**Palm-sized cinewhoop (ducted FPV quadcopter) for close filming**

**Who needs it, and why**
- Film crews fly through rooms, cars and groups of people, where a bare propeller is not allowed and a larger drone does not fit.
- They already own the action camera and the packs. They steady the footage afterwards from the camera's own gyro.

**Must carry**
- A 4K action camera without its case, about 15 g, 5 V, 5 W. Its lens has a 13 mm barrel and a 15 mm square sensor behind. A 7 mm ribbon joins it to a 30 x 58 mm board.
- A 15.2 V, 450 mAh pack: 60 x 24 x 17 mm, 51 g, XT30 connector.
- A live view for the pilot, adjustable by hand from level to at least 15° up.

**Targets**
- 85 mm between diagonally opposite rotor axes.
- At most 135 x 135 mm and 65 mm high, pack leads aside.
- Take-off mass at most 170 g, as it flies near people.
- 6 N of thrust in all at full throttle.
- At least 3 minutes of filming on a pack.
- Recording level when the aircraft cruises about 10° nose down.
- At most a tenth of the rotor vibration at hover reaches the recording camera.
- Propellers cannot be touched from the side; bumps against walls leave no marks.
- Undamaged by a flat landing at 10 g.
- Dry air, up to 40 °C.
- Pack and propellers changed in the field with one small key at most.

**Making**
- 1,000 a year.
- We are a small drone maker and assemble by hand. We cannot balance rotors or mould thin blades.

The designer's answer:

**What 85 mm leaves for the propellers**

An 85 mm diagonal puts neighbouring rotor axes 60.1 mm apart. A 2.5 inch propeller is 63.5 mm across and would overlap its neighbour, so I take 2 inch, four blades. With a 1.5 mm tip gap and a 1.4 mm guard wall, 3.5 mm remains between guards.

Since we can't balance rotors, I buy motors and propellers finished. An 1105 motor at 5,000 rpm/V gives 1.91 mN·m per ampere. I estimate that 1.5 N a rotor takes 9 mN·m at 43,000 rpm. That is within the motor's 10.5 peak but above its 5.7 continuous rating, so full throttle is for bursts. Hover takes about 2.1 mN·m at 21,000 rpm.

Full throttle needs only about 10 V: 43,000 / 5,000 = 8.6 V, plus the winding's loss. The flight controller must therefore cap the motor voltage on a 15.2 V pack. In return, thrust hardly falls as the pack empties. The pack then gives 4 x 5.2 A x 10 V / 15.2 V = 13.7 A, plus under 1 A for electronics, within the XT30's 15 A. Near the end of the pack the current would rise past that, so the flight controller throttles back a little.

**Motors hanging, deck on top**

With propellers above the arms, a deck for pack and camera would have to straddle them on long posts. I hang the motors under their seats instead. The seats become the highest points of the frame at 18 mm, and the deck stands 8 mm over them. The wake below is free of struts, and the propeller screws face down, where a key reaches them. The price is ground clearance: the screw heads stop 0.6 mm above the floor.

The blades turn between about 2 and 5 mm up, inside a guard wall 8 mm high. Foam 2 mm thick covers each guard's outer half.

**Keeping 350 Hz out of the picture**

Hover at 21,000 rpm shakes at 350 Hz. I could float only the lens and its mount, about 12 g, or the whole deck with pack and both cameras, about 87 g. I estimate 1.7 N/mm for a small soft C-spring, so four give 6.8 N/mm. With 87 g that resonates vertically at √(6,800 / 0.087) / 2π = 44 Hz and passes under 2% at 350 Hz. With 12 g the same springs resonate near 120 Hz and pass about 13%, over the limit. The whole deck floats, and lens, camera board and gyro move as one.

At 10 g the deck pushes down with 8.5 N and sinks 8.5 / 6.8 = 1.3 mm. Rubber buffers catch its arms after 1.5 mm. The camera board hangs 2.7 mm over the brace.

The springs are moulded TPU. A screw tightened on TPU would creep loose, so each foot holds a steel sleeve 2 mm long, the thickness of the brace beside it. The heads of all twelve motor screws then bear on metal. The nylon seat stays in the joint, so the screws get thread lock.

**Frame and plates**

At 1,000 a year a mould pays, and one PA6 moulding replaces guards, struts, seats and board posts. The mould parts at the guards' top edge, with 0.75° of draft below. Three pairs of struts, each bar 1.4 mm wide and about 2 mm deep, carry a seat. In a 10 g landing a seat takes about 3 N, or 0.5 N a bar. As a plain cantilever that is 0.5 x 20.4 / 0.93 = 11 MPa, which damp nylon bears, as it yields at about 40 MPa.

Nylon alone would let the seats twist, so a 2 mm cross brace lies on them under the motor screws. Brace and deck are 7075-T6 aluminium, laser-cut, tumbled and anodised. Carbon plate would save about 6 g, but the mass limit leaves room for metal, which brings no conductive dust or splinters. The deck is 1.5 mm thick. Across the body its weakest section is the pair of 4 mm strips beside the window under the pack. The two front springs put at most 4.3 N x 47 mm / 3.0 mm³ = 67 MPa there, far below the yield stress of about 470 MPa.

**Two cameras and the balance**

The recording lens is fixed 10° up, so that it looks level in cruise. Its 15 mm sensor won't pass a bore for the 13 mm barrel, so the saddle is open at the top and the lens drops in. The pilot's camera is a bought 14 mm unit in a cradle that tilts from 0 to 20° between stops. Two wave washers of 20 N hold it by friction: 2 x 20 x 0.2 x 1.6 mm = 13 N·mm, against under 2 N·mm from the camera at 10 g. Mount and cradle have features from several sides, so both are printed in PA12 powder without tooling.

The pack sits 8 mm aft, which gives 410 g·mm. Lens, mount, pilot camera and regulator ahead take back about 400; the camera board, transmitter, deck and power plug add about 220. The centre of mass ends about 1.5 mm aft.

**Boards and leads**

Flight controller and speed controller stack on four posts with silicone grommets. Turned 45°, each edge faces a motor, whose three leads run inward through the 3.6 mm slot between the inner struts. A tail on the speed controller takes the 18 AWG battery leads, the capacitor and a 30 A fuse, without which a short could start a fire. Loaded to the usual three quarters, and with a fifth off for the warm board, the fuse carries 30 x 0.75 x 0.8 = 18 A, above the 15 A allowed. I estimate 60 mΩ for pack and leads, so a short draws about 250 A and opens it. The flight controller's sockets have 3, 4, 5 and 7 pins, so each plug fills only its own. A separate 5 V, 2 A regulator under the lens mount feeds the recording camera's 1 A. Leads to the deck have slack for its travel.

**Assembly and service**

The deck is built aside with mount, cameras, camera board and regulator. On the frame go the receiver, the two boards and the motors from below; then the brace, its screws and buffers, the springs, and the deck with four screws. Its three leads are plugged in last through the open guards, and pulled first for service. Foam, propellers and pack follow. A propeller comes off with two screws and one key; the pack needs no tool.

**Check against the brief**

- Rotor diagonal: met, 85 mm.
- Size: met, 120.6 x 120.6 mm over the foam and 56.3 mm to the strap's tip, against 135 x 135 and 65 mm.
- Camera and pack: both fit, by the sizes given: 13.4 mm of saddle for the 13 mm barrel, a 10 mm slot for the 7 mm ribbon, a 24 mm strap loop for the pack.
- Mass: I rate the aircraft at 150 g, which is what the pieces with aluminium plates add up to. That is under 170 g, but the boards are drawn bare and their chips have still to be added; to be weighed.
- Thrust, 6 N: to be tested. It would be about four times the weight at 150 g.
- Three minutes: to be tested. Using 80% of the pack's 6.8 Wh allows an average of 109 W; I expect about 40 W at hover.
- Level recording: met, lens 10° up.
- Pilot's view: met, 0 to 20° for the 15° asked.
- Vibration: to be tested. I calculate under 2% vertically. Fore and aft, at an estimated 2.6 N/mm a spring, the deck resonates near 55 Hz and passes under 3%.
- Propellers out of reach from the side: met, by a closed wall from the floor to 3 mm above the blades. Marks on walls: to be tested.
- Landing at 10 g: stresses are low, but the spring rate and the 0.6 mm under the propeller screws need a drop test. With damp nylon at about 1,000 MPa, the plain cantilever sags 0.5 x 20.4³ / (3 x 1,000 x 0.93) = 1.5 mm, which is too much. The struts' slope and the level seats stiffen it; by how much must be worked out before release, and the struts made deeper if the screws would strike. A fall on one guard is harder and isn't covered.
- 40 °C: to be tested in flight, missed on the ground. Speed controller and camera regulator rely on the propellers' air. In still air at 40 °C I estimate nearly 160 °C and over 130 °C at their hottest chips, so they mustn't run loaded on a bench without a fan. The flight controller stops the motors if the speed controller's processors reach 100 °C before take-off, which leaves the hotter transistors 50 °C to their usual limit; in the air it only warns. Before release the regulator must be made to run cooler in still air. Its losses, its copper and a way out for the heat, past a deck that the camera already warms, have still to be worked out, and the model has the hot-running regulator.
- Field changes: met, one 1.3 mm key for propellers and none for the pack.

Other weak spots follow from my own choices. The voltage cap lives in firmware, and without it the motors would overspeed and overheat. The speed controller therefore has a speed limit of its own, 44,000 rpm. If the cap fails, a propeller then takes at most 9 x (44 / 43)² = 9.4 mN·m, under the motor's peak of 10.5. The fuse sits on the speed controller, so a short ahead of it, in the pack's leads or the aircraft's own 2 cm of red lead, could still start a fire. That stays open: only a fuse at the cells would cover both, and the buyer, who owns the packs, has yet to be asked about refitting them. The springs are softest sideways, at a rate still to be calculated. At full tilt the pilot camera may show at the lower edge of the recording, which a first flight will tell. If so, the upper stop must come down towards 15° or the recording lens move forward.

design.py (build123d, millimetres) builds the pieces and their assembly, and ends with product, the parts list, where each made piece names the folder of its shop programs. Its other words: bodies: what moves as one, the first standing still; joins: how the copies of a body hold; joints: a tree, each at 0 in the pose drawn; holds_by: the pair that keeps a setting, or hand, or load; stops: copies that meet at the end of a range; cables: drawn only; order: each copy with the way it comes from, and how far; show: about six seconds of the product at work; yearly: how many are made in a year; spec: the ratings, loads, sizes and flows of such a product; drives: what moves each axis; balances: it walks, flies, swims or balances. Part 1 of 2:

FILE: design.py
"""85 mm ducted pusher quadcopter with a stripped action camera. The nose points to -y, the aircraft's left is +x."""
import math
from collections import namedtuple

from build123d import *


# ---- layout
DIAGONAL = 85
HALF = DIAGONAL / 2 / math.sqrt(2)
CORNERS = [(-1, 1), (-1, -1), (1, -1), (1, 1)]  # rotors 1 to 4: rear right, front right, front left, rear left
AXES = [(sx * HALF, sy * HALF) for sx, sy in CORNERS]
M2, M2_CLEAR, M2_PILOT, M2_PITCH = 2, 2.2, 1.6, 0.4

# ---- frame
GUARD_BORE, GUARD_WALL, GUARD_H, DRAFT = 53.8, 1.4, 8, 0.75
GUARD_RI = GUARD_BORE / 2
GUARD_RO = GUARD_RI + GUARD_WALL
SEAT_D, SEAT_T, SEAT_TOP, SEAT_HOLE = 13, 2, 18, 5.2
MOTOR_PCD = 9  # 11xx motor face: 4 x M2 on a 9 mm circle
STRUT_W, STRUT_DEPTH, STRUT_PITCH, KNEE_R, KNEE_FILLET, FOOT_FILLET, ROOT_R = 1.4, 2, 5, 8.5, 5, 3, 0.5
BRIDGE_WALL, BRIDGE_H, END_BRIDGE_R, SIDE_BRIDGE_R = 1.2, 5, 8.5, 5  # the rear bridge repeats the front one
NUB_X, NUB_Y, NUB_L, NUB_SLOT = 9, 53, 4.6, 1.2
WEB_R, WEB_T, USB_WINDOW, USB_Y = 21, 1.2, (17, 16), -5.5  # centre web
STACK_PITCH = 26  # whoop board pattern: 26 x 26, turned 45 degrees
POST_R = STACK_PITCH / math.sqrt(2)
POST_D, POST_FOOT, POST_TOP = 4.4, 3.5, 9  # the flight controller floats 1.8 over the web
FOAM_T, FOAM_H, FOAM_ARC, FOAM_START = 2, 7, 180, 57  # the strip begins 57 degrees inboard of the outward x direction

# ---- bought motor 1105, 5000 rpm/V, 9 slots and 12 magnets
STATOR_D, STATOR_BORE, YOKE_D, STACK_H, SLOTS = 11, 5.2, 6.5, 5, 9
TOOTH_W, SHOE_T, SLOT_MOUTH, SLOT_R = 1.1, 0.5, 0.9, 0.2
COIL_T, COIL_R = 0.5, (3.35, 4.8)
BASE_D, BASE_T, BASE_H, SHOULDER_D = 13.4, 2, 8.2, 6.2  # the motor screws end 0.7 over the winding
BASE_NOTCH_R, BASE_NOTCH_AT = 2.3, 6.2
BEARING_BORE, BEARING_D, BEARING_W, BEARING_FLANGE, BEARING_FLANGE_W, RACE_D = 1.5, 4, 2, 5, 0.6, 2.4  # F681XZZ
BELL_D, RING_BORE, RING_H = 14, 13, 6.1
CAP_FACE, CAP_D, CAP_STEP, CAP_RIM, CAP_FLOOR, CAP_H, CAP_RECESS = 11.4, 12.8, 1.5, 2, 2.2, 3.1, 11.4  # the propeller screws end 0.2 inside the floor
CAP_RELIEF, CAP_RELIEF_R = 1.6, (3.3, 5.2)  # the floor keeps 1 from the coils
CAP_VENTS, VENT_D, VENT_R, SCALLOP_D, SCALLOP_AT = 6, 1.6, 4.6, 5, 8.2
MAGNETS, MAGNET_H, MAGNET_ARC, AIR_GAP, COMB_H = 12, 5, 25, 0.15, 1  # a comb on the cap spaces the magnets
PRESS, LEAD_IN = 0.02, 0.2
SHAFT_SEAT, STUB_L, SEAT_L, SHAFT_END = 2, 3, 2.3, 0.6
GROOVE_D, GROOVE_W = 1.2, 0.34  # for a DIN 6799 1.2 clip
SHIM_T, CLIP_T = 0.2, 0.3
BASE_Z = SEAT_TOP - SEAT_T - BASE_H
CAP_Z = BASE_Z - CAP_H
SHAFT_Z = CAP_Z - STUB_L
GROOVE_AT = BASE_Z + BASE_H + BEARING_FLANGE_W + SHIM_T - SHAFT_Z
SHAFT_L = GROOVE_AT + GROOVE_W + SHAFT_END

# ---- bought propeller, 2 inch with 1.5 inch pitch, four blades; T-mount: 1.5 bore, two M2 screws 5 apart
HUB_D, HUB_H, HUB_BORE, HUB_SCREWS, BLADES = 8.5, 3, 1.55, 5, 4
BLADE = [  # radius, width, rise, middle height, thickness
    (3.3, 4.8, 1.4, 1.4, 1.5), (6.5, 5.2, 1.7, 1.5, 1.15), (12, 6.6, 2.6, 1.75, 0.9), (17, 7.2, 2.6, 1.8, 0.8), (21.5, 6.4, 1.9, 1.8, 0.7), (24.2, 4.4, 1.2, 1.8, 0.55), (25.4, 2.2, 0.5, 1.8, 0.4)]
BLADE_CAMBER, TRAILING_EDGE = 0.05, 0.15  # the camber as a share of the width
AEROFOIL = [(0.06, 0.65), (0.3, 1), (0.65, 0.72)]  # place behind the round nose and thickness there, as shares
PROP_Z = CAP_Z - HUB_H

# ---- brace, dampers, deck
BRACE_T, BRACE_W, BRACE_END, BRACE_HUB, BRACE_WINDOW, BRACE_EYE = 2, 6.5, 4.8, 15, 9, 2
BRACE_SLOT, BRACE_SLOT_R = (16.5, 2.5), 17  # saves weight under the deck
DAMPER_W, DAMPER_H, DAMPER_TOE, DAMPER_REACH, DAMPER_T, DAMPER_BOSS, DAMPER_BOSS_H = 4.4, 8, 2.1, 9.3, 2.2, 5, 2.5
DAMPER_EYE, SCREW_WAY = 6.6, 4.1  # the arm swells round a way for the screw and its key
SLEEVE_D, SLEEVE_BORE, SLEEVE_FLANGE = 2.6, 2.1, (4.4, 0.3)  # as long as the brace is thick, so that all motor screws tighten alike
SLEEVE_GRIP, FOOT_SQUEEZE = 0.1, 0.15  # of the eye on its sleeve, and under the screw's head
SLEEVE_RECESS, RECESS_MOUTH = SLEEVE_FLANGE[0] + 0.1, 3  # the flange's recess is open to the toe
INSERT_D, INSERT_HOLE, INSERT_FLANGE = 3, 2.7, (4, 0.5)  # a knurled M2 insert is melted into the boss from below; a spanner can hold its hexagon flange
BUFFER_D, BUFFER_TOP, BUFFER_H, BUFFER_R = 6, 5, 4.5, 30  # rubber stops on the brace take the deck's arms after 1.5 of travel
DECK_Z = SEAT_TOP + DAMPER_H
DECK_T, DECK_W, DECK_FRONT, DECK_REAR, DECK_ARM = 1.5, 31, -24.5, 36, 5
DECK_TOP = DECK_Z + DECK_T
INNER_R = 1.5  # inside corners of the plates
DECK_WINDOW = (23, 18)  # saves weight under the pack
RIBBON_SLOT, RIBBON_Y = (10, 2.5), -11.5
PAD = (28, 22, 1)

# ---- pack and strap
PACK, PACK_Y, PACK_R, CELLS = (60, 24, 17), 8, 1.5, 4
SEAM_R, SEAM_DEPTH = 4, 0.15
PACK_Z = DECK_TOP + PAD[2]
STRAP_W, STRAP_T, STRAP_SLOT, STRAP_TIP = 10, 2, (12.5, 2.5), (-18.5, 54.3)
STRAP_YS = [PACK_Y + s * (PACK[1] + STRAP_T) / 2 for s in (-1, 1)]

# ---- recording camera and its mount
LENS_AT, LENS_TILT = (0, -24.6, 42.3), 10
LENS = Plane(LENS_AT, x_dir=(1, 0, 0), z_dir=(0, -math.cos(math.radians(LENS_TILT)), math.sin(math.radians(LENS_TILT))))
LENS_D, LENS_L, LENS_GLASS, LENS_COLLAR, LENS_FLANGE_T, BARREL_D, SEAL_CORD = 16.4, 8.7, 12.8, 17.6, 1.2, 13, 1.2
LENS_SCREWS = [(-9.2, 6), (9.2, 6), (0, -11.2)]
SENSOR = (15, 15, 2.2)
MOUNT_W, MOUNT_L, MOUNT_TOP, MOUNT_BORE, MOUNT_CHIN = 23, 10, 8.3, 13.4, 13.2
LEG_X, LEG_W, LEG_Y, LEG_L, LEG_KNEE, LEG_TOP, LEG_R = 13, 4, -18.8, 4.6, 34, 41.5, 1.2
RIB, RIB_PITCH = (1.2, 4, 1.8), 6.4  # two ribs flank the lens's lower ear
FOOT_SCREWS = [(-4.5, -21), (4.5, -21)]
MAIN, MAIN_Y, MAIN_GAP = (30, 58, 0.8), 12, 2.5  # the camera's main board hangs 2.7 over the brace
MAIN_FRONT, MAIN_REAR = MAIN_Y - MAIN[1] / 2, MAIN_Y + MAIN[1] / 2
RIBBON_W, RIBBON_T, RIBBON_SOCKET, RIBBON_SOCKET_Y = 7, 0.2, (9, 3, 0.8), -14  # the socket lies under the board, open to a finger from below
CARD, CARD_HOLDER, CARD_OUT, CARD_DROP = (11, 15, 0.8), (13, 14, 1.3), 4.5, 0.25  # microSD; it stands 9 clear of deck and capacitor, to be pinched
CARD_Y = MAIN_REAR + CARD_OUT - CARD[1]
MAIN_SCREWS = [(-6.5, -14.5), (6.5, -14.5), (-11, 31), (11, 31)]
MAIN_Z = DECK_Z - MAIN_GAP - MAIN[2]
FLEX = Pos(-19, 1.2, 23) * Rot(10, -42, 0)  # the button flex hangs out on the right
FLEX_SIZE, AERIAL_Y = (13, 17, 0.5), 33

# ---- pilot camera
PIVOT_Y, PIVOT_Z, TILT_RANGE, CHIN_W = -31, 25.5, 20, 5
WAVE_D, WAVE_T, EAR_PLAY = 4.2, 0.5, 0.2  # wave washers between tongue and ears, pressed from 0.8, keep the pivot's friction
CRADLE_W, CRADLE_FRONT, CRADLE_L, EAR_T, EAR_BACK, EAR_LOW = 16, 8, 4.5, 1.6, 3, 3.3
PIVOTS = [Pos(s * CRADLE_W / 2, PIVOT_Y, PIVOT_Z) * Rot(0, s * 90, 0) for s in (-1, 1)]
PILOT_W, PILOT_T, PILOT_LENS_D, PILOT_LENS_L, PILOT_HOLDER = 14, 1, 7.2, 7, 8.6  # 14 mm nano camera, M7 lens
PILOT = Plane((0, PIVOT_Y - CRADLE_FRONT + 0.5, PIVOT_Z), x_dir=(1, 0, 0), z_dir=(0, -1, 0))

# ---- boards and small electrics
BOARD_W, BOARD_T, BOARD_HOLE, BOARD_TURN = 34, 1, 3, 45
GROMMET_D, GROMMET_SHORT, GROMMET_LONG = 4.4, 0.8, 2
FC_Z = POST_TOP + GROMMET_SHORT
ESC_Z = FC_Z + BOARD_T + 2 * GROMMET_LONG
ESC_TOP = ESC_Z + BOARD_T
TAIL_W, TAIL_END, BATTERY_PADS, CAN_LEGS = 17, 33.5, (5.3, 30.2), (1.25, 23.2)
REG, REG_Y, REG_GAP, REG_CORNER = (26, 11, 0.8), -23.75, 5, 3
REG_Z = DECK_Z - REG_GAP - REG[2]
WIRE_PITCH = 1.27
REG_IN = [(-11.6 + k * WIRE_PITCH, -1.6) for k in range(4)]  # mode, shutter, ground, battery
REG_OUT = [(11.6 - k * WIRE_PITCH, 0.6) for k in range(4)]  # 5 V, ground, mode, shutter
LINK_PADS = [(7.1, 18.6 + k * WIRE_PITCH) for k in range(7)]  # battery, ground, four throttles, current
RECEIVER_PADS = [((k - 1.5) * WIRE_PITCH, 0.5) for k in range(4)]
Series = namedtuple("Series", "pitch margin depth height plug_in plug_out")
SIGNAL = Series(1, 3, 4.25, 2.9, 3, 2)  # JST SH, surface mounted, 1 A a pin
SUPPLY = Series(1.5, 5.3, 6.2, 2, 3.5, 2)  # Molex Pico-Lock 1.5, 3 A a pin
PHASES = Series(1.7, 3.6, 5.5, 1.8, 4.5, 1)  # Hirose DF65, pressed in from above, 5 A a pin
FC_SOCKETS = {"pilot": (2, 6.3, 3), "video": (0, 6.4, 4), "regulator": (1, -6.4, 5), "link": (3, -5.6, 7)}  # edge, place along it, pins; no two are alike
FC_MOUTH, MOTOR_SOCKET_AT, CAMERA_SOCKET_Y = 16.25, (7.1, 16.5), -3
PLUG_FLOOR, PLUG_MARGIN = 0.35, 1.8
SPACER_D, CAN_D, CAN_L, CAN_DROP, CAN_BEND = 3.6, 6.3, 11, 3.3, 2
FUSE, FUSE_CAP, FUSE_Y = (10.1, 3.1, 3.1), 1.6, 26.5  # it keeps 1 from the camera board when the deck is down on its buffers
RECEIVER, RECEIVER_Y = (10, 10, 1), 8.5
VTX, VTX_Y = (14, 13, 1), 29.5
TAPE_T = 0.5
XT30_PITCH, XT30_W, XT30_T = 5, 10.2, 5.2  # Amass XT30U

ON = (Align.CENTER, Align.CENTER, Align.MIN)
UNDER = (Align.CENTER, Align.CENTER, Align.MAX)


def polar(r, degrees):
    return r * math.cos(math.radians(degrees)), r * math.sin(math.radians(degrees))


def lean(height):
    """What the frame's draft takes off a wall over this height."""
    return height * math.tan(math.radians(DRAFT))


def turned(points, arc=360):
    """The solid of an outline of (radius, z) points."""
    with BuildPart() as part:
        with BuildSketch(Plane.XZ) as outline:
            Polygon(*points, align=None)
        revolve(outline.sketch, Axis.Z, arc)
    return part.part


def tube(outer, inner, length):
    return turned([(inner / 2, 0), (outer / 2, 0), (outer / 2, length), (inner / 2, length)])


def drafted_wall(r, wall, height, arc=360):
    low, less = GUARD_H - height, lean(height)
    return turned([(r + less, low), (r + wall - less, low), (r + wall, GUARD_H), (r, GUARD_H)], arc)


# ---------------------------------------------------------------- airframe
def strut_side(depth, start):
    """The side view of a strut from radius start to the guard, depth deep under its top."""
    end, foot = GUARD_RI + 0.5, GUARD_RI - 0.9
    with BuildSketch(Plane.XZ) as side:
        top = [(start, SEAT_TOP), (KNEE_R, SEAT_TOP), (foot, GUARD_H), (end, GUARD_H)]
        under = [(end, GUARD_H - depth - 1.2), (KNEE_R - 0.6, SEAT_TOP - depth), (start, SEAT_TOP - depth)]
        Polygon(*under[::-1], *top[::-1], align=None)
        fillet(side.vertices().filter_by(lambda v: abs(v.X - KNEE_R) < 1), KNEE_FILLET)
        fillet(side.vertices().filter_by(lambda v: abs(v.X - foot) < 0.1), FOOT_FILLET)
    return side.sketch


def bridge(r):
    """A U between two guards: its centre's distance from the middle, and the wall about that centre, open to -y."""
    reach = math.sqrt((GUARD_RO + r - 0.2) ** 2 - HALF**2)
    start = math.degrees(math.atan2(reach, HALF))
    return HALF + reach, Rot(0, 0, start) * drafted_wall(r, BRIDGE_WALL, BRIDGE_H, 180 - 2 * start)


def make_frame():
    side = strut_side(STRUT_DEPTH, SEAT_D / 2 - 1)
    with BuildPart() as strut:
        extrude(side, amount=STRUT_W / 2, both=True)
    with BuildPart() as spider:  # three slotted struts, the first along +x
        with PolarLocations(0, 3):
            with GridLocations(0, STRUT_PITCH, 1, 2):
                add(strut.part)
        with Locations((0, 0, SEAT_TOP - SEAT_T)):
            Cylinder(SEAT_D / 2, SEAT_T, rotation=(0, 0, math.degrees(math.asin(STRUT_PITCH / SEAT_D))), align=ON)  # its seam lies inside a strut
        fillet(spider.edges().filter_by(Axis.Z).filter_by(lambda e: e.center().Z > SEAT_TOP - SEAT_T), ROOT_R)
    guard = drafted_wall(GUARD_RI, GUARD_WALL, GUARD_H)
    post = turned([(0, POST_FOOT), (POST_D / 2 - lean(GUARD_H - POST_FOOT), POST_FOOT), (POST_D / 2, GUARD_H), (POST_D / 2, POST_TOP), (0, POST_TOP)])
    bridges = [Rot(0, 0, turn) * Pos(0, -bridge(r)[0]) * bridge(r)[1] for turn, r in ((0, END_BRIDGE_R), (90, SIDE_BRIDGE_R), (180, END_BRIDGE_R), (270, SIDE_BRIDGE_R))]
    with BuildPart() as frame:
        add(bridges)
        with BuildSketch(Plane.XY.offset(GUARD_H)):  # slotted nubs at the ends of the front bridge
            Polygon((NUB_X, -NUB_Y), (NUB_X + NUB_L + 0.8, -NUB_Y), (NUB_X, NUB_L - NUB_Y), align=None)
            with Locations((NUB_X, 1.5 * NUB_SLOT - NUB_Y)):
                Rectangle(2 * NUB_SLOT, NUB_SLOT, mode=Mode.SUBTRACT)
            mirror(about=Plane.YZ)
        extrude(amount=GUARD_H, dir=(0, 0, -1), taper=DRAFT)
        with BuildSketch(Plane.XY.offset(GUARD_H - WEB_T)):
            Circle(WEB_R)
            with Locations((0, USB_Y)):
                RectangleRounded(*USB_WINDOW, 5, mode=Mode.SUBTRACT)
        extrude(amount=WEB_T)
        with Locations(*AXES):
            Cylinder(GUARD_RI + GUARD_WALL / 3, GUARD_H, align=ON, mode=Mode.SUBTRACT)
            add(guard)
        for x, y in AXES:
            with Locations(Pos(x, y) * Rot(0, 0, math.degrees(math.atan2(-y, -x)))):
                add(spider.part)
        with PolarLocations(POST_R, 4):
            add(post)
            Cylinder(M2_PILOT / 2, POST_TOP, align=ON, mode=Mode.SUBTRACT)
        with BuildSketch(Plane.XY.offset(SEAT_TOP)):
            with Locations(*AXES):
                Circle(SEAT_HOLE / 2)
                with PolarLocations(MOTOR_PCD / 2, 4):
                    Circle(M2_CLEAR / 2)
        extrude(amount=-SEAT_T, mode=Mode.SUBTRACT)
    return frame.part


FOAM_R = GUARD_RO - lean(FOAM_H) / 2


def make_bumper():
    return turned([(FOAM_R, 0), (FOAM_R + FOAM_T, 0), (FOAM_R + FOAM_T, FOAM_H), (FOAM_R, FOAM_H)], FOAM_ARC)


def round_inside_corners(sketch, radius):
    """Fillets each sharp inside corner of the sketch's outline."""
    face = sketch.face()
    inside = lambda v: sum(face.is_inside(Vector(v) + Vector(*polar(0.1, a))) for a in range(5, 360, 10)) > 19
    fillet([v for v in face.outer_wire().vertices() if inside(v)], radius)


BRACE_SCREWS = [(x + s * MOTOR_PCD / 2, y) for x, y in AXES for s in (-1, 1)]
DAMPER_FEET = [Pos(x, y) * Rot(0, 0, 0 if y > 0 else 180) for x, y in AXES]  # +y points to the outer motor screw


def make_brace():
    with BuildPart() as brace:
        with BuildSketch() as plan:
            for turn in (45, -45):
                Rectangle(DIAGONAL, BRACE_W, rotation=turn)
            Circle(BRACE_HUB / 2)
            with Locations(*AXES):
                SlotCenterToCenter(MOTOR_PCD, BRACE_END)
            round_inside_corners(plan, INNER_R)
            Circle(BRACE_WINDOW / 2, mode=Mode.SUBTRACT)
            with PolarLocations(BRACE_SLOT_R, 4, 45):
                SlotOverall(*BRACE_SLOT, mode=Mode.SUBTRACT)
            with Locations(*[p * Pos(0, DAMPER_TOE - 0.1) for p in DAMPER_FEET]):  # a notch clocks each damper by its toe
                Rectangle(DAMPER_BOSS, 1, align=(Align.CENTER, Align.MIN), mode=Mode.SUBTRACT)
            with Locations(*AXES):
                Circle(BRACE_EYE / 2, mode=Mode.SUBTRACT)
            with Locations(*BRACE_SCREWS):
                Circle(M2_CLEAR / 2, mode=Mode.SUBTRACT)
        extrude(amount=BRACE_T)
    return brace.part


def make_damper():
    """A soft C-spring: the closed eye of its foot lies round a sleeve under the outer motor screw, its boss carries the deck over the motor's axis.
    At 1.7 N/mm each, the four let the 87 g deck sink 1.3 in a landing at 10 g."""
    heel, foot, low, eye = 6.2, BRACE_T + FOOT_SQUEEZE, DAMPER_H - DAMPER_BOSS_H, (0, MOTOR_PCD / 2)
    with BuildPart() as damper:
        with BuildSketch(Plane.YZ):
            with BuildLine():
                Polyline((heel, foot), (DAMPER_TOE, foot), (DAMPER_TOE, 0), (heel, 0))
                back = ThreePointArc((heel, 0), (DAMPER_REACH, 3.1), (heel + 0.9, 6.1))
                belly = ThreePointArc((heel, foot), (DAMPER_REACH - DAMPER_T, 3.1), (heel + 0.2, 4))
                Polyline(back @ 1, (1, DAMPER_H - 0.3), (1, low), (DAMPER_BOSS / 2, low), belly @ 1)
            make_face()
        extrude(amount=DAMPER_EYE, both=True)
        with BuildSketch():
            Rectangle(DAMPER_W, DAMPER_REACH + 1, align=(Align.CENTER, Align.MIN))
            with Locations(eye):
                Circle(DAMPER_EYE / 2)
        extrude(amount=DAMPER_H, mode=Mode.INTERSECT)
        with Locations((0, 0, low)):
            Cylinder(DAMPER_BOSS / 2, DAMPER_BOSS_H, align=ON)
        Cylinder(INSERT_HOLE / 2, DAMPER_H, align=ON, mode=Mode.SUBTRACT)
        with Locations(eye):
            Cylinder((SLEEVE_D - SLEEVE_GRIP) / 2, foot, align=ON, mode=Mode.SUBTRACT)
            Cylinder(SLEEVE_RECESS / 2, SLEEVE_FLANGE[1], align=ON, mode=Mode.SUBTRACT)
            Box(RECESS_MOUTH, DAMPER_EYE / 2, SLEEVE_FLANGE[1], align=(Align.CENTER, Align.MAX, Align.MIN), mode=Mode.SUBTRACT)
            with Locations((0, 0, foot)):
                Cylinder(SCREW_WAY / 2, DAMPER_H, align=ON, mode=Mode.SUBTRACT)
    return damper.part


LEG_SCREWS = [(-LEG_X, LEG_Y), (LEG_X, LEG_Y)]
DECK_HOLES = [*AXES, *LEG_SCREWS, *FOOT_SCREWS, *MAIN_SCREWS]


def make_deck():
    with BuildPart() as deck:
        with BuildSketch() as plan:
            with Locations((0, (DECK_FRONT + DECK_REAR) / 2)):
                RectangleRounded(DECK_W, DECK_REAR - DECK_FRONT, INNER_R)
            for turn in (45, -45):
                SlotCenterToCenter(DIAGONAL, DECK_ARM, rotation=turn)
            round_inside_corners(plan, INNER_R)
            with Locations(*[(0, y) for y in STRAP_YS]):
                SlotOverall(*STRAP_SLOT, mode=Mode.SUBTRACT)
            with Locations((0, RIBBON_Y)):
                SlotOverall(*RIBBON_SLOT, mode=Mode.SUBTRACT)
            with Locations((0, PACK_Y)):
                RectangleRounded(*DECK_WINDOW, 3, mode=Mode.SUBTRACT)
            with Locations(*DECK_HOLES):
                Circle(M2_CLEAR / 2, mode=Mode.SUBTRACT)
        extrude(amount=DECK_T)
    return deck.part


PAD_R = 2


def make_pad():
    with BuildPart() as pad:
        with BuildSketch():
            RectangleRounded(*PAD[:2], PAD_R)
        extrude(amount=PAD[2])
    return pad.part


# ---------------------------------------------------------------- motor and propeller
def make_motor_base():
    r, neck = BEARING_D / 2, BASE_H - BASE_T
    with BuildPart() as base:
        add(turned([(r, 0), (STATOR_BORE / 2, 0), (STATOR_BORE / 2, STACK_H), (SHOULDER_D / 2, STACK_H), (SHOULDER_D / 2, neck), (BASE_D / 2, neck), (BASE_D / 2, BASE_H), (r, BASE_H)]))
        with BuildSketch(Plane.XY.offset(neck)):
            with PolarLocations(BASE_NOTCH_AT, 4, 45):
                Circle(BASE_NOTCH_R)
            with PolarLocations(MOTOR_PCD / 2, 4):
                Circle(M2 / 2)
        extrude(amount=BASE_T, mode=Mode.SUBTRACT)
    return base.part


def stator_slot():
    """One winding slot about +x, with its mouth."""
    with BuildSketch() as slot:
        Circle(STATOR_D / 2 - SHOE_T)
        Circle(YOKE_D / 2, mode=Mode.SUBTRACT)
        apex = TOOTH_W / 2 / math.sin(math.pi / SLOTS)
        x, y = polar(STATOR_D, 180 / SLOTS)
        Polygon((apex, 0), (apex + x, -y), (apex + x, y), align=None, mode=Mode.INTERSECT)
        fillet(slot.vertices(), SLOT_R)
        with Locations((STATOR_D / 2, 0)):
            Rectangle(3 * SHOE_T, SLOT_MOUTH)
    return slot.sketch


def make_stator_core():
    slot = stator_slot()
    with BuildPart() as core:
        with BuildSketch():
            Circle(STATOR_D / 2)
            Circle(STATOR_BORE / 2, mode=Mode.SUBTRACT)
            with PolarLocations(0, SLOTS, 180 / SLOTS):
                add(slot, mode=Mode.SUBTRACT)
        extrude(amount=STACK_H)
    return core.part


def make_winding():
    with BuildPart() as coil:
        with BuildSketch(Plane.YZ.offset(COIL_R[0])):
            with Locations((0, STACK_H / 2)):
                RectangleRounded(TOOTH_W + 2 * COIL_T, STACK_H + 2 * COIL_T, 0.9)
                Rectangle(TOOTH_W, STACK_H, mode=Mode.SUBTRACT)
        extrude(amount=COIL_R[1] - COIL_R[0])
    links = tube(2 * COIL_R[0] + 0.6, 2 * COIL_R[0] - 0.2, 0.3)
    with BuildPart() as winding:
        with Locations((0, 0, STACK_H + 0.1)):
            add(links)  # the wires from coil to coil
        with PolarLocations(0, SLOTS):
            add(coil.part)
    return winding.part


def make_bearing_outer():
    """The flange lies under z = 0."""
    inner, body = RACE_D / 2 + 0.05, BEARING_W - BEARING_FLANGE_W
    return turned([(inner, 0.05 - BEARING_FLANGE_W), (1.6, 0.05 - BEARING_FLANGE_W), (1.6, -BEARING_FLANGE_W), (BEARING_FLANGE / 2, -BEARING_FLANGE_W), (BEARING_FLANGE / 2, 0), (BEARING_D / 2, 0), (BEARING_D / 2, body), (inner, body)])


def make_bearing_inner():
    r, body = BEARING_BORE / 2, BEARING_W - BEARING_FLANGE_W
    return turned([(r, -BEARING_FLANGE_W), (RACE_D / 2, -BEARING_FLANGE_W), (RACE_D / 2, body), (r, body)])


def make_bell_cap():
    spigot, (inner, outer) = RING_BORE / 2, CAP_RELIEF_R
    tooth = Rot(0, 0, MAGNET_ARC + 0.5) * turned([(CAP_RECESS / 2, 0), (spigot, 0), (spigot, COMB_H), (CAP_RECESS / 2, COMB_H)], 360 / MAGNETS - MAGNET_ARC - 1)
    with BuildPart() as cap:
        add(turned([(SHAFT_SEAT / 2, 0), (CAP_FACE / 2, 0), (CAP_D / 2, CAP_STEP), (BELL_D / 2 - LEAD_IN, CAP_STEP), (BELL_D / 2, CAP_RIM), (spigot, CAP_RIM), (spigot, CAP_H), (CAP_RECESS / 2, CAP_H),
                    (CAP_RECESS / 2, CAP_FLOOR), (outer, CAP_RELIEF), (inner, CAP_RELIEF), (inner, CAP_FLOOR), (SHAFT_SEAT / 2, CAP_FLOOR)]))
        with Locations((0, 0, CAP_H)), PolarLocations(0, MAGNETS):
            add(tooth)
        with PolarLocations(VENT_R, CAP_VENTS, 180 / CAP_VENTS):
            Cylinder(VENT_D / 2, CAP_H, align=ON, mode=Mode.SUBTRACT)
        with PolarLocations(SCALLOP_AT, CAP_VENTS):
            Cylinder(SCALLOP_D / 2, CAP_STEP, align=ON, mode=Mode.SUBTRACT)
        with PolarLocations(HUB_SCREWS / 2, 2):
            Cylinder(M2 / 2, CAP_FLOOR, align=ON, mode=Mode.SUBTRACT)
    return cap.part


def make_flux_ring():
    return tube(BELL_D, RING_BORE, RING_H)


def make_magnet():
    inner, outer = STATOR_D / 2 + AIR_GAP, RING_BORE / 2
    return turned([(inner, 0), (outer, 0), (outer, MAGNET_H), (inner, MAGNET_H)], MAGNET_ARC)


def make_shaft():
    r, seat, top, c = BEARING_BORE / 2, SHAFT_SEAT / 2, STUB_L + SEAT_L, LEAD_IN / 2
    return turned([(0, 0), (r - c, 0), (r, c), (r, STUB_L), (seat - c, STUB_L), (seat, STUB_L + LEAD_IN), (seat, top), (r, top), (r, GROOVE_AT), (GROOVE_D / 2, GROOVE_AT),
                   (GROOVE_D / 2, GROOVE_AT + GROOVE_W), (r, GROOVE_AT + GROOVE_W), (r, SHAFT_L - c), (r - c, SHAFT_L), (0, SHAFT_L)])


def make_shim():
    return tube(RACE_D, BEARING_BORE + 0.05, SHIM_T)


def make_clip():
    with BuildPart() as clip:
        with BuildSketch():
            Circle(1.45)
            Circle(GROOVE_D / 2, mode=Mode.SUBTRACT)
            Polygon((0, -0.45), (1.5, -0.75), (1.5, 0.75), (0, 0.45), align=None, mode=Mode.SUBTRACT)
        extrude(amount=CLIP_T)
    return clip.part


def camber_line(section, hand, share):
    """The point (y, z) of a blade section's middle line, this share of its width behind the nose."""
    _, width, rise, z, _ = section
    return hand * width * (0.5 - share), z + rise * (0.5 - share) + 4 * BLADE_CAMBER * width * share * (1 - share)


def propeller(hand):
    """hand 1 lifts when it turns anticlockwise seen from above, -1 clockwise."""
    with BuildPart() as blade:
        for section in BLADE:
            r, thickness = section[0], section[-1]
            stations = [*((share, full * thickness) for share, full in AEROFOIL), (1, TRAILING_EDGE)]
            top, low = ([Vector(camber_line(section, hand, share)) + (0, side * t / 2) for share, t in stations] for side in (1, -1))
            with BuildSketch(Plane.YZ.offset(r)):
                with BuildLine():
                    Spline(*top[::-1], camber_line(section, hand, 0), *low)
                    Line(top[-1], low[-1])
                make_face()
        loft()
    with BuildPart() as prop:
        Cylinder(HUB_D / 2, HUB_H, align=ON)
        with PolarLocations(0, BLADES, 180 / BLADES):
            add(blade.part)
        Cylinder(HUB_BORE / 2, HUB_H, align=ON, mode=Mode.SUBTRACT)
        with PolarLocations(HUB_SCREWS / 2, 2):
            Cylinder(M2_CLEAR / 2, HUB_H, align=ON, mode=Mode.SUBTRACT)
    return prop.part


def make_propeller_cw():
    return propeller(-1)


def make_propeller_ccw():
    return propeller(1)


# ---------------------------------------------------------------- camera mounts
def make_lens_mount():
    """The origin lies on the deck."""
    lens, tongue = Plane(Pos(0, 0, -DECK_TOP) * LENS.location), CRADLE_W - 2 * (EAR_T + EAR_PLAY)
    pivot = (PIVOT_Y, PIVOT_Z - DECK_TOP)
    ridge = (pivot[0] + EAR_BACK, pivot[1] - EAR_BACK * math.tan(math.radians(TILT_RANGE / 2)))
    brow = (ridge[0] + 6.5 * math.tan(math.radians(TILT_RANGE)), ridge[1] + 6.5)
    with BuildPart() as leg:
        with BuildSketch(Plane.XZ.offset(-LEG_Y)):
            inner, outer, knee, top = LEG_X - LEG_W / 2, LEG_X + LEG_W / 2, LEG_KNEE - DECK_TOP, LEG_TOP - DECK_TOP
            Polygon((inner, 0), (outer, 0), (outer, knee), (inner - 0.5, top), (inner - 3, top), (inner - 3, knee + 1), (inner, knee - 1.5), align=None)
        extrude(amount=LEG_L / 2, both=True)
        fillet(leg.edges().filter_by(lambda e: e.center().X > inner + 1 and e.center().Z > 1), LEG_R)
    with BuildPart() as mount:
        with BuildSketch(lens) as saddle:
            w = MOUNT_W / 2
            Polygon((-w, MOUNT_TOP), (-w, -4), (-4, -MOUNT_CHIN), (4, -MOUNT_CHIN), (w, -4), (w, MOUNT_TOP), align=None)
            fillet(saddle.vertices().group_by(Axis.Y)[-1], 2)
            fillet(saddle.vertices().group_by(Axis.Y)[1], 6)
        extrude(amount=-MOUNT_L)
        fillet(mount.faces().sort_by(Axis(lens.origin, lens.z_dir))[0].edges(), LEG_R)
        add([leg.part, leg.part.mirror(Plane.YZ)])
        with BuildSketch(Plane.YZ):  # foot and nose; its leaning face stops the pilot camera's tilt
            back, low = DECK_FRONT - 0.3, pivot[1] - EAR_LOW + 0.5
            Polygon((ridge[0], low), (back, low), (back, 0), (LEG_Y, 0), (LEG_Y, 6), (brow[0], 6), brow, ridge, align=None)
        extrude(amount=CRADLE_W / 2, both=True)
        with BuildSketch(Plane.YZ):
            with Locations(pivot):
                Circle(EAR_LOW - 0.5)
                Rectangle(EAR_BACK + 2, 2 * EAR_LOW - 1, align=(Align.MIN, Align.CENTER))
        extrude(amount=tongue / 2, both=True)
        with BuildSketch(Plane.YZ):  # the chin that the cradle rests against when it looks level
            with Locations(pivot):
                front, bottom = CRADLE_L - CRADLE_FRONT, -CRADLE_W / 2
                Polygon((front, bottom), (front + 1.5, bottom), (1.5, -2), (-1.8, -2), (front, -5.5), align=None)
        extrude(amount=CHIN_W / 2, both=True)
        with BuildSketch(lens.offset(1)):
            Circle(MOUNT_BORE / 2)
            Rectangle(MOUNT_BORE, MOUNT_W, align=(Align.CENTER, Align.MIN))
        extrude(amount=-MOUNT_L - 2, mode=Mode.SUBTRACT)
        with BuildSketch(lens):  # room for the lens flange
            Rectangle(MOUNT_W, 2 * MOUNT_CHIN + 1)
        extrude(amount=3, mode=Mode.SUBTRACT)
        with BuildSketch(lens):
            with Locations((0, -MOUNT_CHIN)), GridLocations(RIB_PITCH, 0, 2, 1):
                RectangleRounded(*RIB[:2], 0.4, align=(Align.CENTER, Align.MIN))
        extrude(amount=RIB[2])
        with Locations(lens):
            with Locations(*LENS_SCREWS):
                Hole(M2_PILOT / 2, 4.6)
        with Locations(*LEG_SCREWS, *FOOT_SCREWS):
            Cylinder(M2_PILOT / 2, 5.4, align=ON, mode=Mode.SUBTRACT)
        with Locations((0, *pivot)):
            Cylinder(M2_PILOT / 2, tongue, rotation=(0, 90, 0), mode=Mode.SUBTRACT)
        with Locations(*[Pos(0, 0, -DECK_TOP) * p * Pos(0, 0, -EAR_T - WAVE_T) for p in PIVOTS]):
            Cylinder(WAVE_D / 2 + 0.15, WAVE_T, align=ON, mode=Mode.SUBTRACT)
    return mount.part


def make_camera_cradle():
    """The origin lies on the pivot."""
    with BuildPart() as cradle:
        with Locations((0, -CRADLE_FRONT, 0)):
            Box(CRADLE_W, CRADLE_L, CRADLE_W, align=(Align.CENTER, Align.MIN, Align.CENTER))
        with BuildSketch(Plane.YZ.offset(CRADLE_W / 2), Plane.YZ.offset(EAR_T - CRADLE_W / 2)):
            front = CRADLE_L - CRADLE_FRONT
            Polygon((front, -EAR_LOW), (EAR_BACK, -EAR_LOW), (EAR_BACK, 5), (0.5, CRADLE_W / 2), (front, CRADLE_W / 2), align=None)
            Circle(M2_CLEAR / 2, mode=Mode.SUBTRACT)
        extrude(amount=-EAR_T)
        chamfer(cradle.edges().filter_by(Axis.Z).group_by(Axis.Y)[-1].sort_by(Axis.X)[1:3], 0.5)  # lead-in for the wave washers
        face = Plane.XZ.offset(CRADLE_FRONT)
        with BuildSketch(face):
            Rectangle(PILOT_W + 0.3, PILOT_W + 0.3)
        extrude(amount=-PILOT_T - 0.5, mode=Mode.SUBTRACT)
        with BuildSketch(face):
            Rectangle(CRADLE_W - 2 * EAR_T, CRADLE_W - 2 * EAR_T)
        extrude(amount=-CRADLE_L, mode=Mode.SUBTRACT)
    return cradle.part


# ---------------------------------------------------------------- circuit boards, bare
def stack_board(tail):
    with BuildPart() as board:
        with BuildSketch() as plan:
            RectangleRounded(BOARD_W, BOARD_W, (BOARD_W - STACK_PITCH) / 2)
            if tail:
                with Locations(Rot(0, 0, -BOARD_TURN) * Pos(0, TAIL_END)):
                    RectangleRounded(TAIL_W, TAIL_END / 2 + 4, 2, align=(Align.CENTER, Align.MAX))
                round_inside_corners(plan, INNER_R)
            with GridLocations(STACK_PITCH, STACK_PITCH, 2, 2):
                Circle(BOARD_HOLE / 2, mode=Mode.SUBTRACT)
        extrude(amount=BOARD_T)
    return board.part


def make_flight_controller():
    return stack_board(tail=False)


def make_speed_controller():
    return stack_board(tail=True)


def make_camera_regulator():
    with BuildPart() as board:
        with BuildSketch() as plan:
            Rectangle(*REG[:2])
            chamfer(plan.vertices().group_by(Axis.Y)[-1], REG_CORNER)  # the rear corners pass the brace as the deck sinks
            fillet(plan.vertices(), 1)
            with Locations(*[(x, y - REG_Y) for x, y in FOOT_SCREWS]):
                Circle(M2_CLEAR / 2, mode=Mode.SUBTRACT)
        extrude(amount=REG[2])
    return board.part


# ---------------------------------------------------------------- bought parts
def screw(length, head_d, head_h, crown, key=None):
    """key: the hexagon socket's width; without it the head has a cross recess."""
    with BuildPart() as part:
        add(turned([(0, -length), (M2 / 2 - 0.24, -length), (M2 / 2, 0.24 - length), (M2 / 2, 0), (head_d / 2, 0), (head_d / 2, head_h - crown), (head_d / 2 - crown, head_h), (0, head_h)]))
        with BuildSketch(Plane.XY.offset(head_h)):
            if key:
                RegularPolygon(key / 2, 6, major_radius=False)
            else:
                Rectangle(1.7, 0.4)
                Rectangle(0.4, 1.7)
        extrude(amount=-0.55 * head_h, mode=Mode.SUBTRACT)
    return part.part


def make_motor_screw():
    return screw(6, 3.8, 2, 0.15, key=1.5)


def make_button_screw(length):
    return screw(length, 3.5, 1.1, 0.55, key=1.3)


def make_wafer_screw(length):
    return screw(length, 4, 0.7, 0.25)


def make_tapping_screw(length):
    with BuildPart() as part:
        add(turned([(0, -length), (0.2, -length), (M2 / 2, 1.6 - length), (M2 / 2, 0), (1.9, 0), (1.9, 0.95), (1.3, 1.65), (0, 1.65)]))
        with Locations((0, 0, 1.65)):
            Box(1.7, 0.4, 0.9, align=UNDER, mode=Mode.SUBTRACT)
            Box(0.4, 1.7, 0.9, align=UNDER, mode=Mode.SUBTRACT)
    return part.part


def make_nut():
    with BuildPart() as nut:
        with BuildSketch():
            RegularPolygon(2, 6, major_radius=False)
            Circle(M2 / 2, mode=Mode.SUBTRACT)
        extrude(amount=1.6)
    return nut.part


def make_insert():
    with BuildPart() as insert:
        Cylinder(INSERT_D / 2, DAMPER_BOSS_H, align=UNDER)
        with BuildSketch(Plane.XY.offset(-DAMPER_BOSS_H)):
            RegularPolygon(INSERT_FLANGE[0] / 2, 6, major_radius=False)
        extrude(amount=-INSERT_FLANGE[1])
        Hole(M2 / 2)
    return insert.part


def make_sleeve():
    (flange, t), r, bore = SLEEVE_FLANGE, SLEEVE_D / 2, SLEEVE_BORE / 2
    return turned([(bore, 0), (flange / 2, 0), (flange / 2, t), (r, t), (r, BRACE_T), (bore, BRACE_T)])


def make_buffer():
    return turned([(0, 0), (0, -BUFFER_H), (BUFFER_TOP / 2, -BUFFER_H), (BUFFER_D / 2, 0)])


def make_wave_washer():
    return tube(WAVE_D, M2_CLEAR, WAVE_T)


def make_spacer(length):
    return tube(SPACER_D, M2_CLEAR, length)


def make_grommet():
    """The board lies from z = 0 up, the long flange above it."""
    r, neck, top = GROMMET_D / 2, BOARD_HOLE / 2, BOARD_T + GROMMET_LONG
    return turned([(M2 / 2, -GROMMET_SHORT), (r - 0.3, -GROMMET_SHORT), (r, -0.3), (r, 0), (neck, 0), (neck, BOARD_T), (r, BOARD_T), (r, top), (M2 / 2, top)])


def plug_section(series, pins, grip=0):
    """With its keying rib; the board is at y = 0."""
    with BuildSketch() as section:
        with Locations((0, PLUG_FLOOR)):
            Rectangle((pins - 1) * series.pitch + PLUG_MARGIN + grip, series.height - 2 * PLUG_FLOOR - 0.2, align=(Align.CENTER, Align.MIN))
            Rectangle(1, series.height - 2 * PLUG_FLOOR, align=(Align.CENTER, Align.MIN))
    return section.sketch


def housing(series, pins):
    """A socket's block. It stands on z = 0, with its mouth at y = 0 toward +y."""
    with BuildPart() as block:
        Box((pins - 1) * series.pitch + series.margin, series.depth, series.height, align=(Align.CENTER, Align.MAX, Align.MIN))
    return block.part


def make_socket(series, pins):
    block, section = housing(series, pins), plug_section(series, pins)
    with BuildPart() as socket:
        add(block)
        with BuildSketch(Plane.XZ):
            add(section)
        extrude(amount=series.plug_in, mode=Mode.SUBTRACT)
    return socket.part


def make_plug(series, pins):
    section = plug_section(series, pins, PRESS)
    with BuildPart() as plug:
        with BuildSketch(Plane.XZ.offset(-series.plug_out)):
            add(section)
        extrude(amount=series.plug_out + series.plug_in)
    return plug.part


def motor_plug(grip):
    """Its two ears lock it against a pull on the wires."""
    width = 2 * PHASES.pitch + PLUG_MARGIN + grip
    with BuildPart() as plug:
        with BuildSketch(Plane.XY.offset(PLUG_FLOOR)):
            with Locations((0, -PHASES.plug_in - grip / 2)):
                Rectangle(width, PHASES.plug_in + PHASES.plug_out, align=(Align.CENTER, Align.MIN))
                Rectangle(width + 0.8, 1.5 + grip, align=(Align.CENTER, Align.MIN))
        extrude(amount=PHASES.height - PLUG_FLOOR)
    return plug.part


def make_motor_socket():
    block, pocket = housing(PHASES, 3), motor_plug(0)
    with BuildPart() as socket:
        add(block)
        add(pocket, mode=Mode.SUBTRACT)
    return socket.part


def make_motor_plug():
    return motor_plug(PRESS)


def make_capacitor():
    """It lies along +y under the controller's tail; its two legs rise to their holes."""
    with BuildPart() as leg:
        with BuildLine(Plane.YZ):
            FilletPolyline((1, 0), (-CAN_BEND, 0), (-CAN_BEND, CAN_DROP), radius=1)
        with BuildSketch(Plane.XZ.offset(-1)):
            Circle(0.3)
        sweep()
    with BuildPart() as capacitor:
        Cylinder(CAN_D / 2, CAN_L, rotation=(-90, 0, 0), align=ON)
        fillet(capacitor.edges().filter_by(GeomType.CIRCLE), 0.5)
        with GridLocations(2 * CAN_LEGS[0], 0, 2, 1):
            add(leg.part)
    return capacitor.part


def make_fuse():
    """It lies across the speed controller's tail, between the red lead's pad and all else."""
    with BuildPart() as fuse:
        with Locations((0, 0, 0.1)):
            Box(FUSE[0], FUSE[1] - 0.2, FUSE[2] - 0.2, align=ON)
        with GridLocations(FUSE[0] - FUSE_CAP, 0, 2, 1):
            Box(FUSE_CAP, FUSE[1], FUSE[2], align=ON)
    return fuse.part


def radio(size, can):
    """A small module on its foam tape, with a screening can."""
    with BuildPart() as module:
        Box(size[0] - 1, size[1] - 1, TAPE_T, align=ON)
        with Locations((0, 0, TAPE_T)):
            Box(*size, align=ON)
        with Locations((0, -1, TAPE_T + size[2])):
            Box(*can, align=ON)
    return module.part


def make_receiver():
    return radio(RECEIVER, (7, 6, 1.2))


def make_video_transmitter():
    return radio(VTX, (11, 9, 1.8))


def make_pilot_board():
    with BuildPart() as board:
        Box(PILOT_W, PILOT_W, PILOT_T, align=UNDER)
        with Locations((0, 0, -PILOT_T)):
            Box(9, 9, 1, align=UNDER)
        with PolarLocations(5.7, 4):
            with GridLocations(0, 1.6, 1, 6):
                Box(1.1, 0.7, 0.4, align=ON)
        with Locations((-5.7, 5.7)):
            Hole(0.55)
    return board.part


def make_pilot_lens():
    with BuildPart() as lens:
        Box(PILOT_HOLDER, PILOT_HOLDER, 1.8, align=ON)
        Cylinder(PILOT_LENS_D / 2 + 0.4, 4.2, align=ON)
        Cylinder(PILOT_LENS_D / 2 - 0.3, 5, align=ON)
        with Locations((0, 0, 5)):
            Cylinder(PILOT_LENS_D / 2, PILOT_LENS_L - 5, align=ON)
        chamfer(lens.edges().sort_by(Axis.Z)[-1], 0.4)
        with Locations((0, 0, PILOT_LENS_L)):
            Hole(2.3, 0.8)
    return lens.part


def glass(d, edge, crown):
    with BuildPart() as part:
        with BuildSketch(Plane.XZ):
            with BuildLine():
                Polyline((0, edge + crown), (0, 0), (d / 2, 0), (d / 2, edge))
                TangentArc((0, edge + crown), (d / 2, edge), tangent=(1, 0))
            make_face()
        revolve(axis=Axis.Z)
    return part.part


def make_pilot_glass():
    return glass(4.6, 0.3, 0.5)


def make_recording_lens():
    seal = LENS_FLANGE_T + 0.6
    with BuildPart() as lens:
        add(turned([(0, -MOUNT_L - 0.3), (BARREL_D / 2, -MOUNT_L - 0.3), (BARREL_D / 2, 0), (LENS_COLLAR / 2, 0), (LENS_COLLAR / 2, seal), (LENS_COLLAR / 2 - SEAL_CORD / 2, seal),
                    (LENS_COLLAR / 2 - SEAL_CORD / 2, seal + SEAL_CORD), (LENS_COLLAR / 2, seal + SEAL_CORD), (LENS_COLLAR / 2, 3.8), (LENS_D / 2 - 0.2, 3.8), (LENS_D / 2 - 0.2, LENS_L - 1.2),
                    (LENS_D / 2, LENS_L - 1.2), (LENS_D / 2, LENS_L - 0.2), (LENS_D / 2 - 0.2, LENS_L), (LENS_D / 2 - 1, LENS_L), (LENS_GLASS / 2, LENS_L - 1), (LENS_GLASS / 2, LENS_L - 2), (0, LENS_L - 2)]))
        with BuildSketch():
            for at in LENS_SCREWS:
                SlotCenterPoint((at[0] * 0.8, at[1] * 0.8), at, 4.6)
            with Locations(*LENS_SCREWS):
                Circle(M2_CLEAR / 2, mode=Mode.SUBTRACT)
        extrude(amount=LENS_FLANGE_T - 0.2)
        with Locations((0, 0, -MOUNT_L - 0.3)):
            Box(*SENSOR, align=UNDER)
    return lens.part


def make_lens_glass():
    return glass(LENS_GLASS, 0.6, 2)


def make_lens_seal():
    with BuildPart() as seal:
        Torus(LENS_COLLAR / 2 + 0.01, SEAL_CORD / 2 - 0.01)
    return seal.part


def make_camera_board():
    """Main board of the recording camera. Processor, ribbon socket and card holder lie below, between the brace's arms; the memory lies above, beside the strap."""
    with BuildPart() as board:
        with BuildSketch():
            with Locations((0, MAIN_Y)):
                RectangleRounded(*MAIN[:2], 2)
            with Locations(*MAIN_SCREWS):
                Circle(M2_CLEAR / 2, mode=Mode.SUBTRACT)
        extrude(amount=MAIN[2])
        with Locations((0, 20)):
            Box(12, 12, 1.3, align=UNDER)
        with Locations((0, RIBBON_SOCKET_Y)):
            Box(*RIBBON_SOCKET, align=UNDER)
        with Locations((-11, MAIN_Y, MAIN[2]), (11, MAIN_Y, MAIN[2])):
            Box(5, 9, 1, align=ON)
        with Locations((0, MAIN_REAR)):
            Box(*CARD_HOLDER, align=(Align.CENTER, Align.MAX, Align.MAX))
        with Locations((0, CARD_Y, -CARD_DROP)):
            Box(CARD[0] + 0.2, CARD[1], CARD[2] - PRESS, align=(Align.CENTER, Align.MIN, Align.MAX), mode=Mode.SUBTRACT)
        with Locations((-MAIN[0] / 2 + 0.5, AERIAL_Y, MAIN[2] / 2)):  # carrier of the aerial tab
            Box(3.4, 1, 3.8, align=(Align.MAX, Align.MIN, Align.CENTER))
    return board.part


def make_display_socket():
    """The camera's display went with its case; the socket stays empty."""
    with BuildPart() as socket:
        Box(4.8, 2, 0.9, align=ON)
        with Locations((0, 0, 0.4)):
            Box(3.8, 0.8, 0.5, align=ON, mode=Mode.SUBTRACT)
    return socket.part


def make_memory_card():
    with BuildPart() as card:
        Box(*CARD, align=(Align.CENTER, Align.MIN, Align.MAX))
    return card.part


def make_sensor_ribbon():
    """Down through the deck's slot, forward over the main board and round its front edge to the socket below."""
    top = LENS.from_local_coords((0, -SENSOR[1] / 2, -MOUNT_L - 0.3 - SENSOR[2] / 2))
    out, over, under, front = top - 1.5 * LENS.y_dir, DECK_Z - MAIN_GAP / 2, MAIN_Z - RIBBON_SOCKET[2] - RIBBON_T / 2, MAIN_FRONT - 1.5
    with BuildPart() as ribbon:
        with BuildSketch(Plane.YZ):
            with BuildLine():
                FilletPolyline((top.Y, top.Z), (out.Y, out.Z), (RIBBON_Y, DECK_TOP + 1), (RIBBON_Y, over), (front, over), (front, under), (RIBBON_SOCKET_Y + RIBBON_SOCKET[1] / 2, under), radius=1.3)
            trace(line_width=RIBBON_T)
        extrude(amount=RIBBON_W / 2, both=True)
    return ribbon.part


def make_button_flex():
    """The black flex that the camera's shutter button and microphone hang on."""
    with BuildPart() as flex:
        with BuildSketch(Plane(FLEX)):
            RectangleRounded(*FLEX_SIZE[:2], 1.5, align=(Align.MAX, Align.CENTER))
        extrude(amount=-FLEX_SIZE[2])
        with BuildSketch(Plane.XZ.offset(2)):
            edge, top, (x, _, z) = -MAIN[0] / 2, MAIN_Z + MAIN[2], FLEX.position
            Polygon((edge + 2, top), (edge + 2, top + 0.4), (edge - 2, top + 0.4), (x - 0.8, z - 1.1), (x - 0.4, z - 1.4), (edge - 1.8, top), align=None)
        extrude(amount=-2.5)
    return flex.part


def make_button_patch():
    with BuildPart() as patch:
        with Locations((-5.3, 0.8)):
            Box(9, 10.5, 0.3, align=ON)
    return patch.part


def make_shutter_button():
    with BuildPart() as button:
        Box(4.5, 4.5, 0.6, align=ON)
        Cylinder(1.4, 1.1, align=ON)
        chamfer(button.edges().sort_by(Axis.Z)[-1], 0.3)
    return button.part


def make_microphone():
    return turned([(0, 0), (3.3, 0), (3.3, 1.3), (3, 1.6), (2.5, 1.6), (2.5, 1.4), (0, 1.4)])


def make_aerial_tab():
    with BuildPart() as tab:
        with BuildSketch(Plane.XZ):
            RectangleRounded(4.4, 7, 0.9)
            with Locations((0.4, -1.5)):
                Circle(0.6, mode=Mode.SUBTRACT)
        extrude(amount=0.6)
    return tab.part


def make_battery():
    with BuildPart() as pack:
        Box(*PACK, align=ON)
        fillet(pack.edges(), PACK_R)
        with BuildSketch(Plane.YZ.offset(PACK[0] / 2), Plane.YZ.offset(0.4 - PACK[0] / 2)):  # the open ends of the shrink film
            with Locations((0, PACK[2] / 2)):
                Ellipse(8, 6.3)
        extrude(amount=-0.4, mode=Mode.SUBTRACT)
        with BuildSketch(Plane.YZ):  # the film sinks in between the cells
            with Locations((0, PACK[2] / 2)), GridLocations(PACK[1] / CELLS, PACK[2] + 2 * (SEAM_R - SEAM_DEPTH), CELLS - 1, 2):
                Circle(SEAM_R)
        extrude(amount=PACK[0] / 2, both=True, mode=Mode.SUBTRACT)
    return pack.part

def make_strap():
    """Round the pack and through the deck; the free end lies over the loop and lifts."""
    top, rear = PACK_Z + PACK[2], PACK_Y + PACK[1] / 2
    with BuildPart() as strap:
        with BuildSketch(Plane.YZ):
            with Locations((PACK_Y, (top + DECK_Z) / 2)):
                RectangleRounded(PACK[1] + 2 * STRAP_T, top - DECK_Z + 2 * STRAP_T, PACK_R + STRAP_T)
            lap, (y, z) = top + STRAP_T, STRAP_TIP
            with BuildLine():
                upper = Spline((rear + STRAP_T, top - 2), (rear - 1.5, lap + 2.6), (PACK_Y - 4, lap + 2.3), (-8, lap + 4.3), (y + 0.6, z + STRAP_T), tangents=[(0, 1), (-1, 0.35)])
                lower = Spline((y, z), (-8.5, lap + 2.3), (PACK_Y - 5, lap - 0.2), tangents=[(1, -0.35), (1, -0.1)])
                Line(upper @ 1, lower @ 0)
                Polyline(lower @ 1, (rear - 1, top - 2), upper @ 0)
            make_face()
            with Locations((PACK_Y, (top + DECK_Z) / 2)):
                RectangleRounded(PACK[1], top - DECK_Z, 0.3, mode=Mode.SUBTRACT)
        extrude(amount=STRAP_W / 2, both=True)
        with BuildSketch():
            with Locations((0, y)):
                SlotOverall(4 * PACK[1], STRAP_W + 0.2, rotation=90, align=(Align.MIN, Align.CENTER))
        extrude(amount=2 * top, mode=Mode.INTERSECT)
    return strap.part


def xt30(length, nose):
    """It points along +z from its solder cups at z = 0."""
    with BuildPart() as plug:
        with BuildSketch():
            RectangleRounded(XT30_W, XT30_T, 1.5)
        extrude(amount=length)
        with BuildSketch(Plane.XY.offset(1.5)):  # finger groove
            Rectangle(XT30_W, XT30_T)
            RectangleRounded(XT30_W - 0.6, XT30_T - 0.6, 1.2, mode=Mode.SUBTRACT)
        extrude(amount=1.2, mode=Mode.SUBTRACT)
        with BuildSketch(Plane.XY.offset(length)):
            RectangleRounded(XT30_W - 1.4, XT30_T - 1.2, 1.2)
            with GridLocations(0, XT30_T - 0.6, 1, 2):  # flutes between the contacts
                Circle(0.9, mode=Mode.SUBTRACT)
        extrude(amount=nose, mode=Mode.ADD if nose > 0 else Mode.SUBTRACT)
        with Locations((0, 0, length + nose)):
            with GridLocations(XT30_PITCH, 0, 2, 1):
                Cylinder(1, 5, align=UNDER if nose > 0 else ON, mode=Mode.SUBTRACT if nose > 0 else Mode.ADD)
    return plug.part


def make_pack_socket():
    return xt30(4, 6)


def make_power_plug():
    return xt30(10, -6)


def make_balance_plug():
    with BuildPart() as plug:
        Box(4, 14.8, 7.5, align=ON)
        with GridLocations(0, 2.5, 1, 5):
            Box(1, 1, 3, align=ON, mode=Mode.SUBTRACT)
    return plug.part


# ---------------------------------------------------------------- places
FLIP = Rot(180, 0, 0)
STACK = Rot(0, 0, BOARD_TURN)
MOTORS = [Pos(x, y) for x, y in AXES]
ROTORS = [Pos(x, y) * Rot(0, 0, turn) for (x, y), turn in zip(AXES, (40, 48, 15, 30))]
DAMPERS = [Pos(0, 0, SEAT_TOP) * p for p in DAMPER_FEET]
EYES = [p * Pos(0, MOTOR_PCD / 2) for p in DAMPERS]
BUMPERS = [Pos(x, y, GUARD_H - FOAM_H) * Rot(0, 0, start) for (x, y), start in zip(AXES, (FOAM_START, 180 - FOAM_START, 180 + FOAM_START, -FOAM_START))]
BEARINGS = [m * p for m in MOTORS for p in (Pos(0, 0, BASE_Z), Pos(0, 0, BASE_Z + BASE_H) * FLIP)]
POSTS = [Pos(*polar(POST_R, 90 * k)) for k in range(4)]
EDGES = [STACK * Rot(0, 0, 90 * k) for k in range(4)]  # +y points over that edge of the boards to its motor
MOTOR_SOCKETS = [edge * Pos(*MOTOR_SOCKET_AT, ESC_TOP) for edge in EDGES]
SOCKETS = {name: EDGES[edge] * Pos(x, FC_MOUTH, FC_Z + BOARD_T) for name, (edge, x, _) in FC_SOCKETS.items()}
CAMERA_SOCKET = Pos(MAIN[0] / 2, CAMERA_SOCKET_Y, MAIN_Z + MAIN[2]) * Rot(0, 0, -90)
PACK_SOCKET = Pos(77, -16, 24) * Rot(0, 0, 40) * Rot(95, 0, 0) * Rot(0, 0, -165)
POWER_PLUG = Pos(19, 42, 20) * Rot(0, 0, -35) * Rot(-65, 0, 0)
BALANCE_PLUG = Pos(40, PACK_Y + 5, PACK_Z + 9) * Rot(0, 90, 0)


# ---------------------------------------------------------------- wiring
INSULATION = {"black": "#18181a", "red": "#e8301f", "yellow": "#f0c020", "white": "#ecebe6", "green": "#2f9a48"}


def at(place, *point):
    return (place * Pos(*point)).position


def wire(d, colour, points, start, end, first_body="frame"):
    """A lead through the points; it leaves along start and arrives along end."""
    points = [Vector(p) for p in points]
    ways = [Vector(start), *((c - b).normalized() + (b - a).normalized() for a, b, c in zip(points, points[1:], points[2:])), Vector(end)]
    bodies = [first_body] + ["frame"] * (len(points) - 1)
    return {"d": d, "finish": f"{INSULATION[colour]} plastic", "through": [[body, [round(v, 2) for v in p], [round(v, 2) for v in w.normalized()]] for body, p, w in zip(bodies, points, ways)]}


def pin(socket, series, pins, k, out=0):
    """Where wire k leaves the plug in this socket."""
    return at(socket, (k - (pins - 1) / 2) * series.pitch, series.plug_out + out, (series.height + PLUG_FLOOR) / 2)


def way(place, *direction):
    return at(place, *direction) - place.position
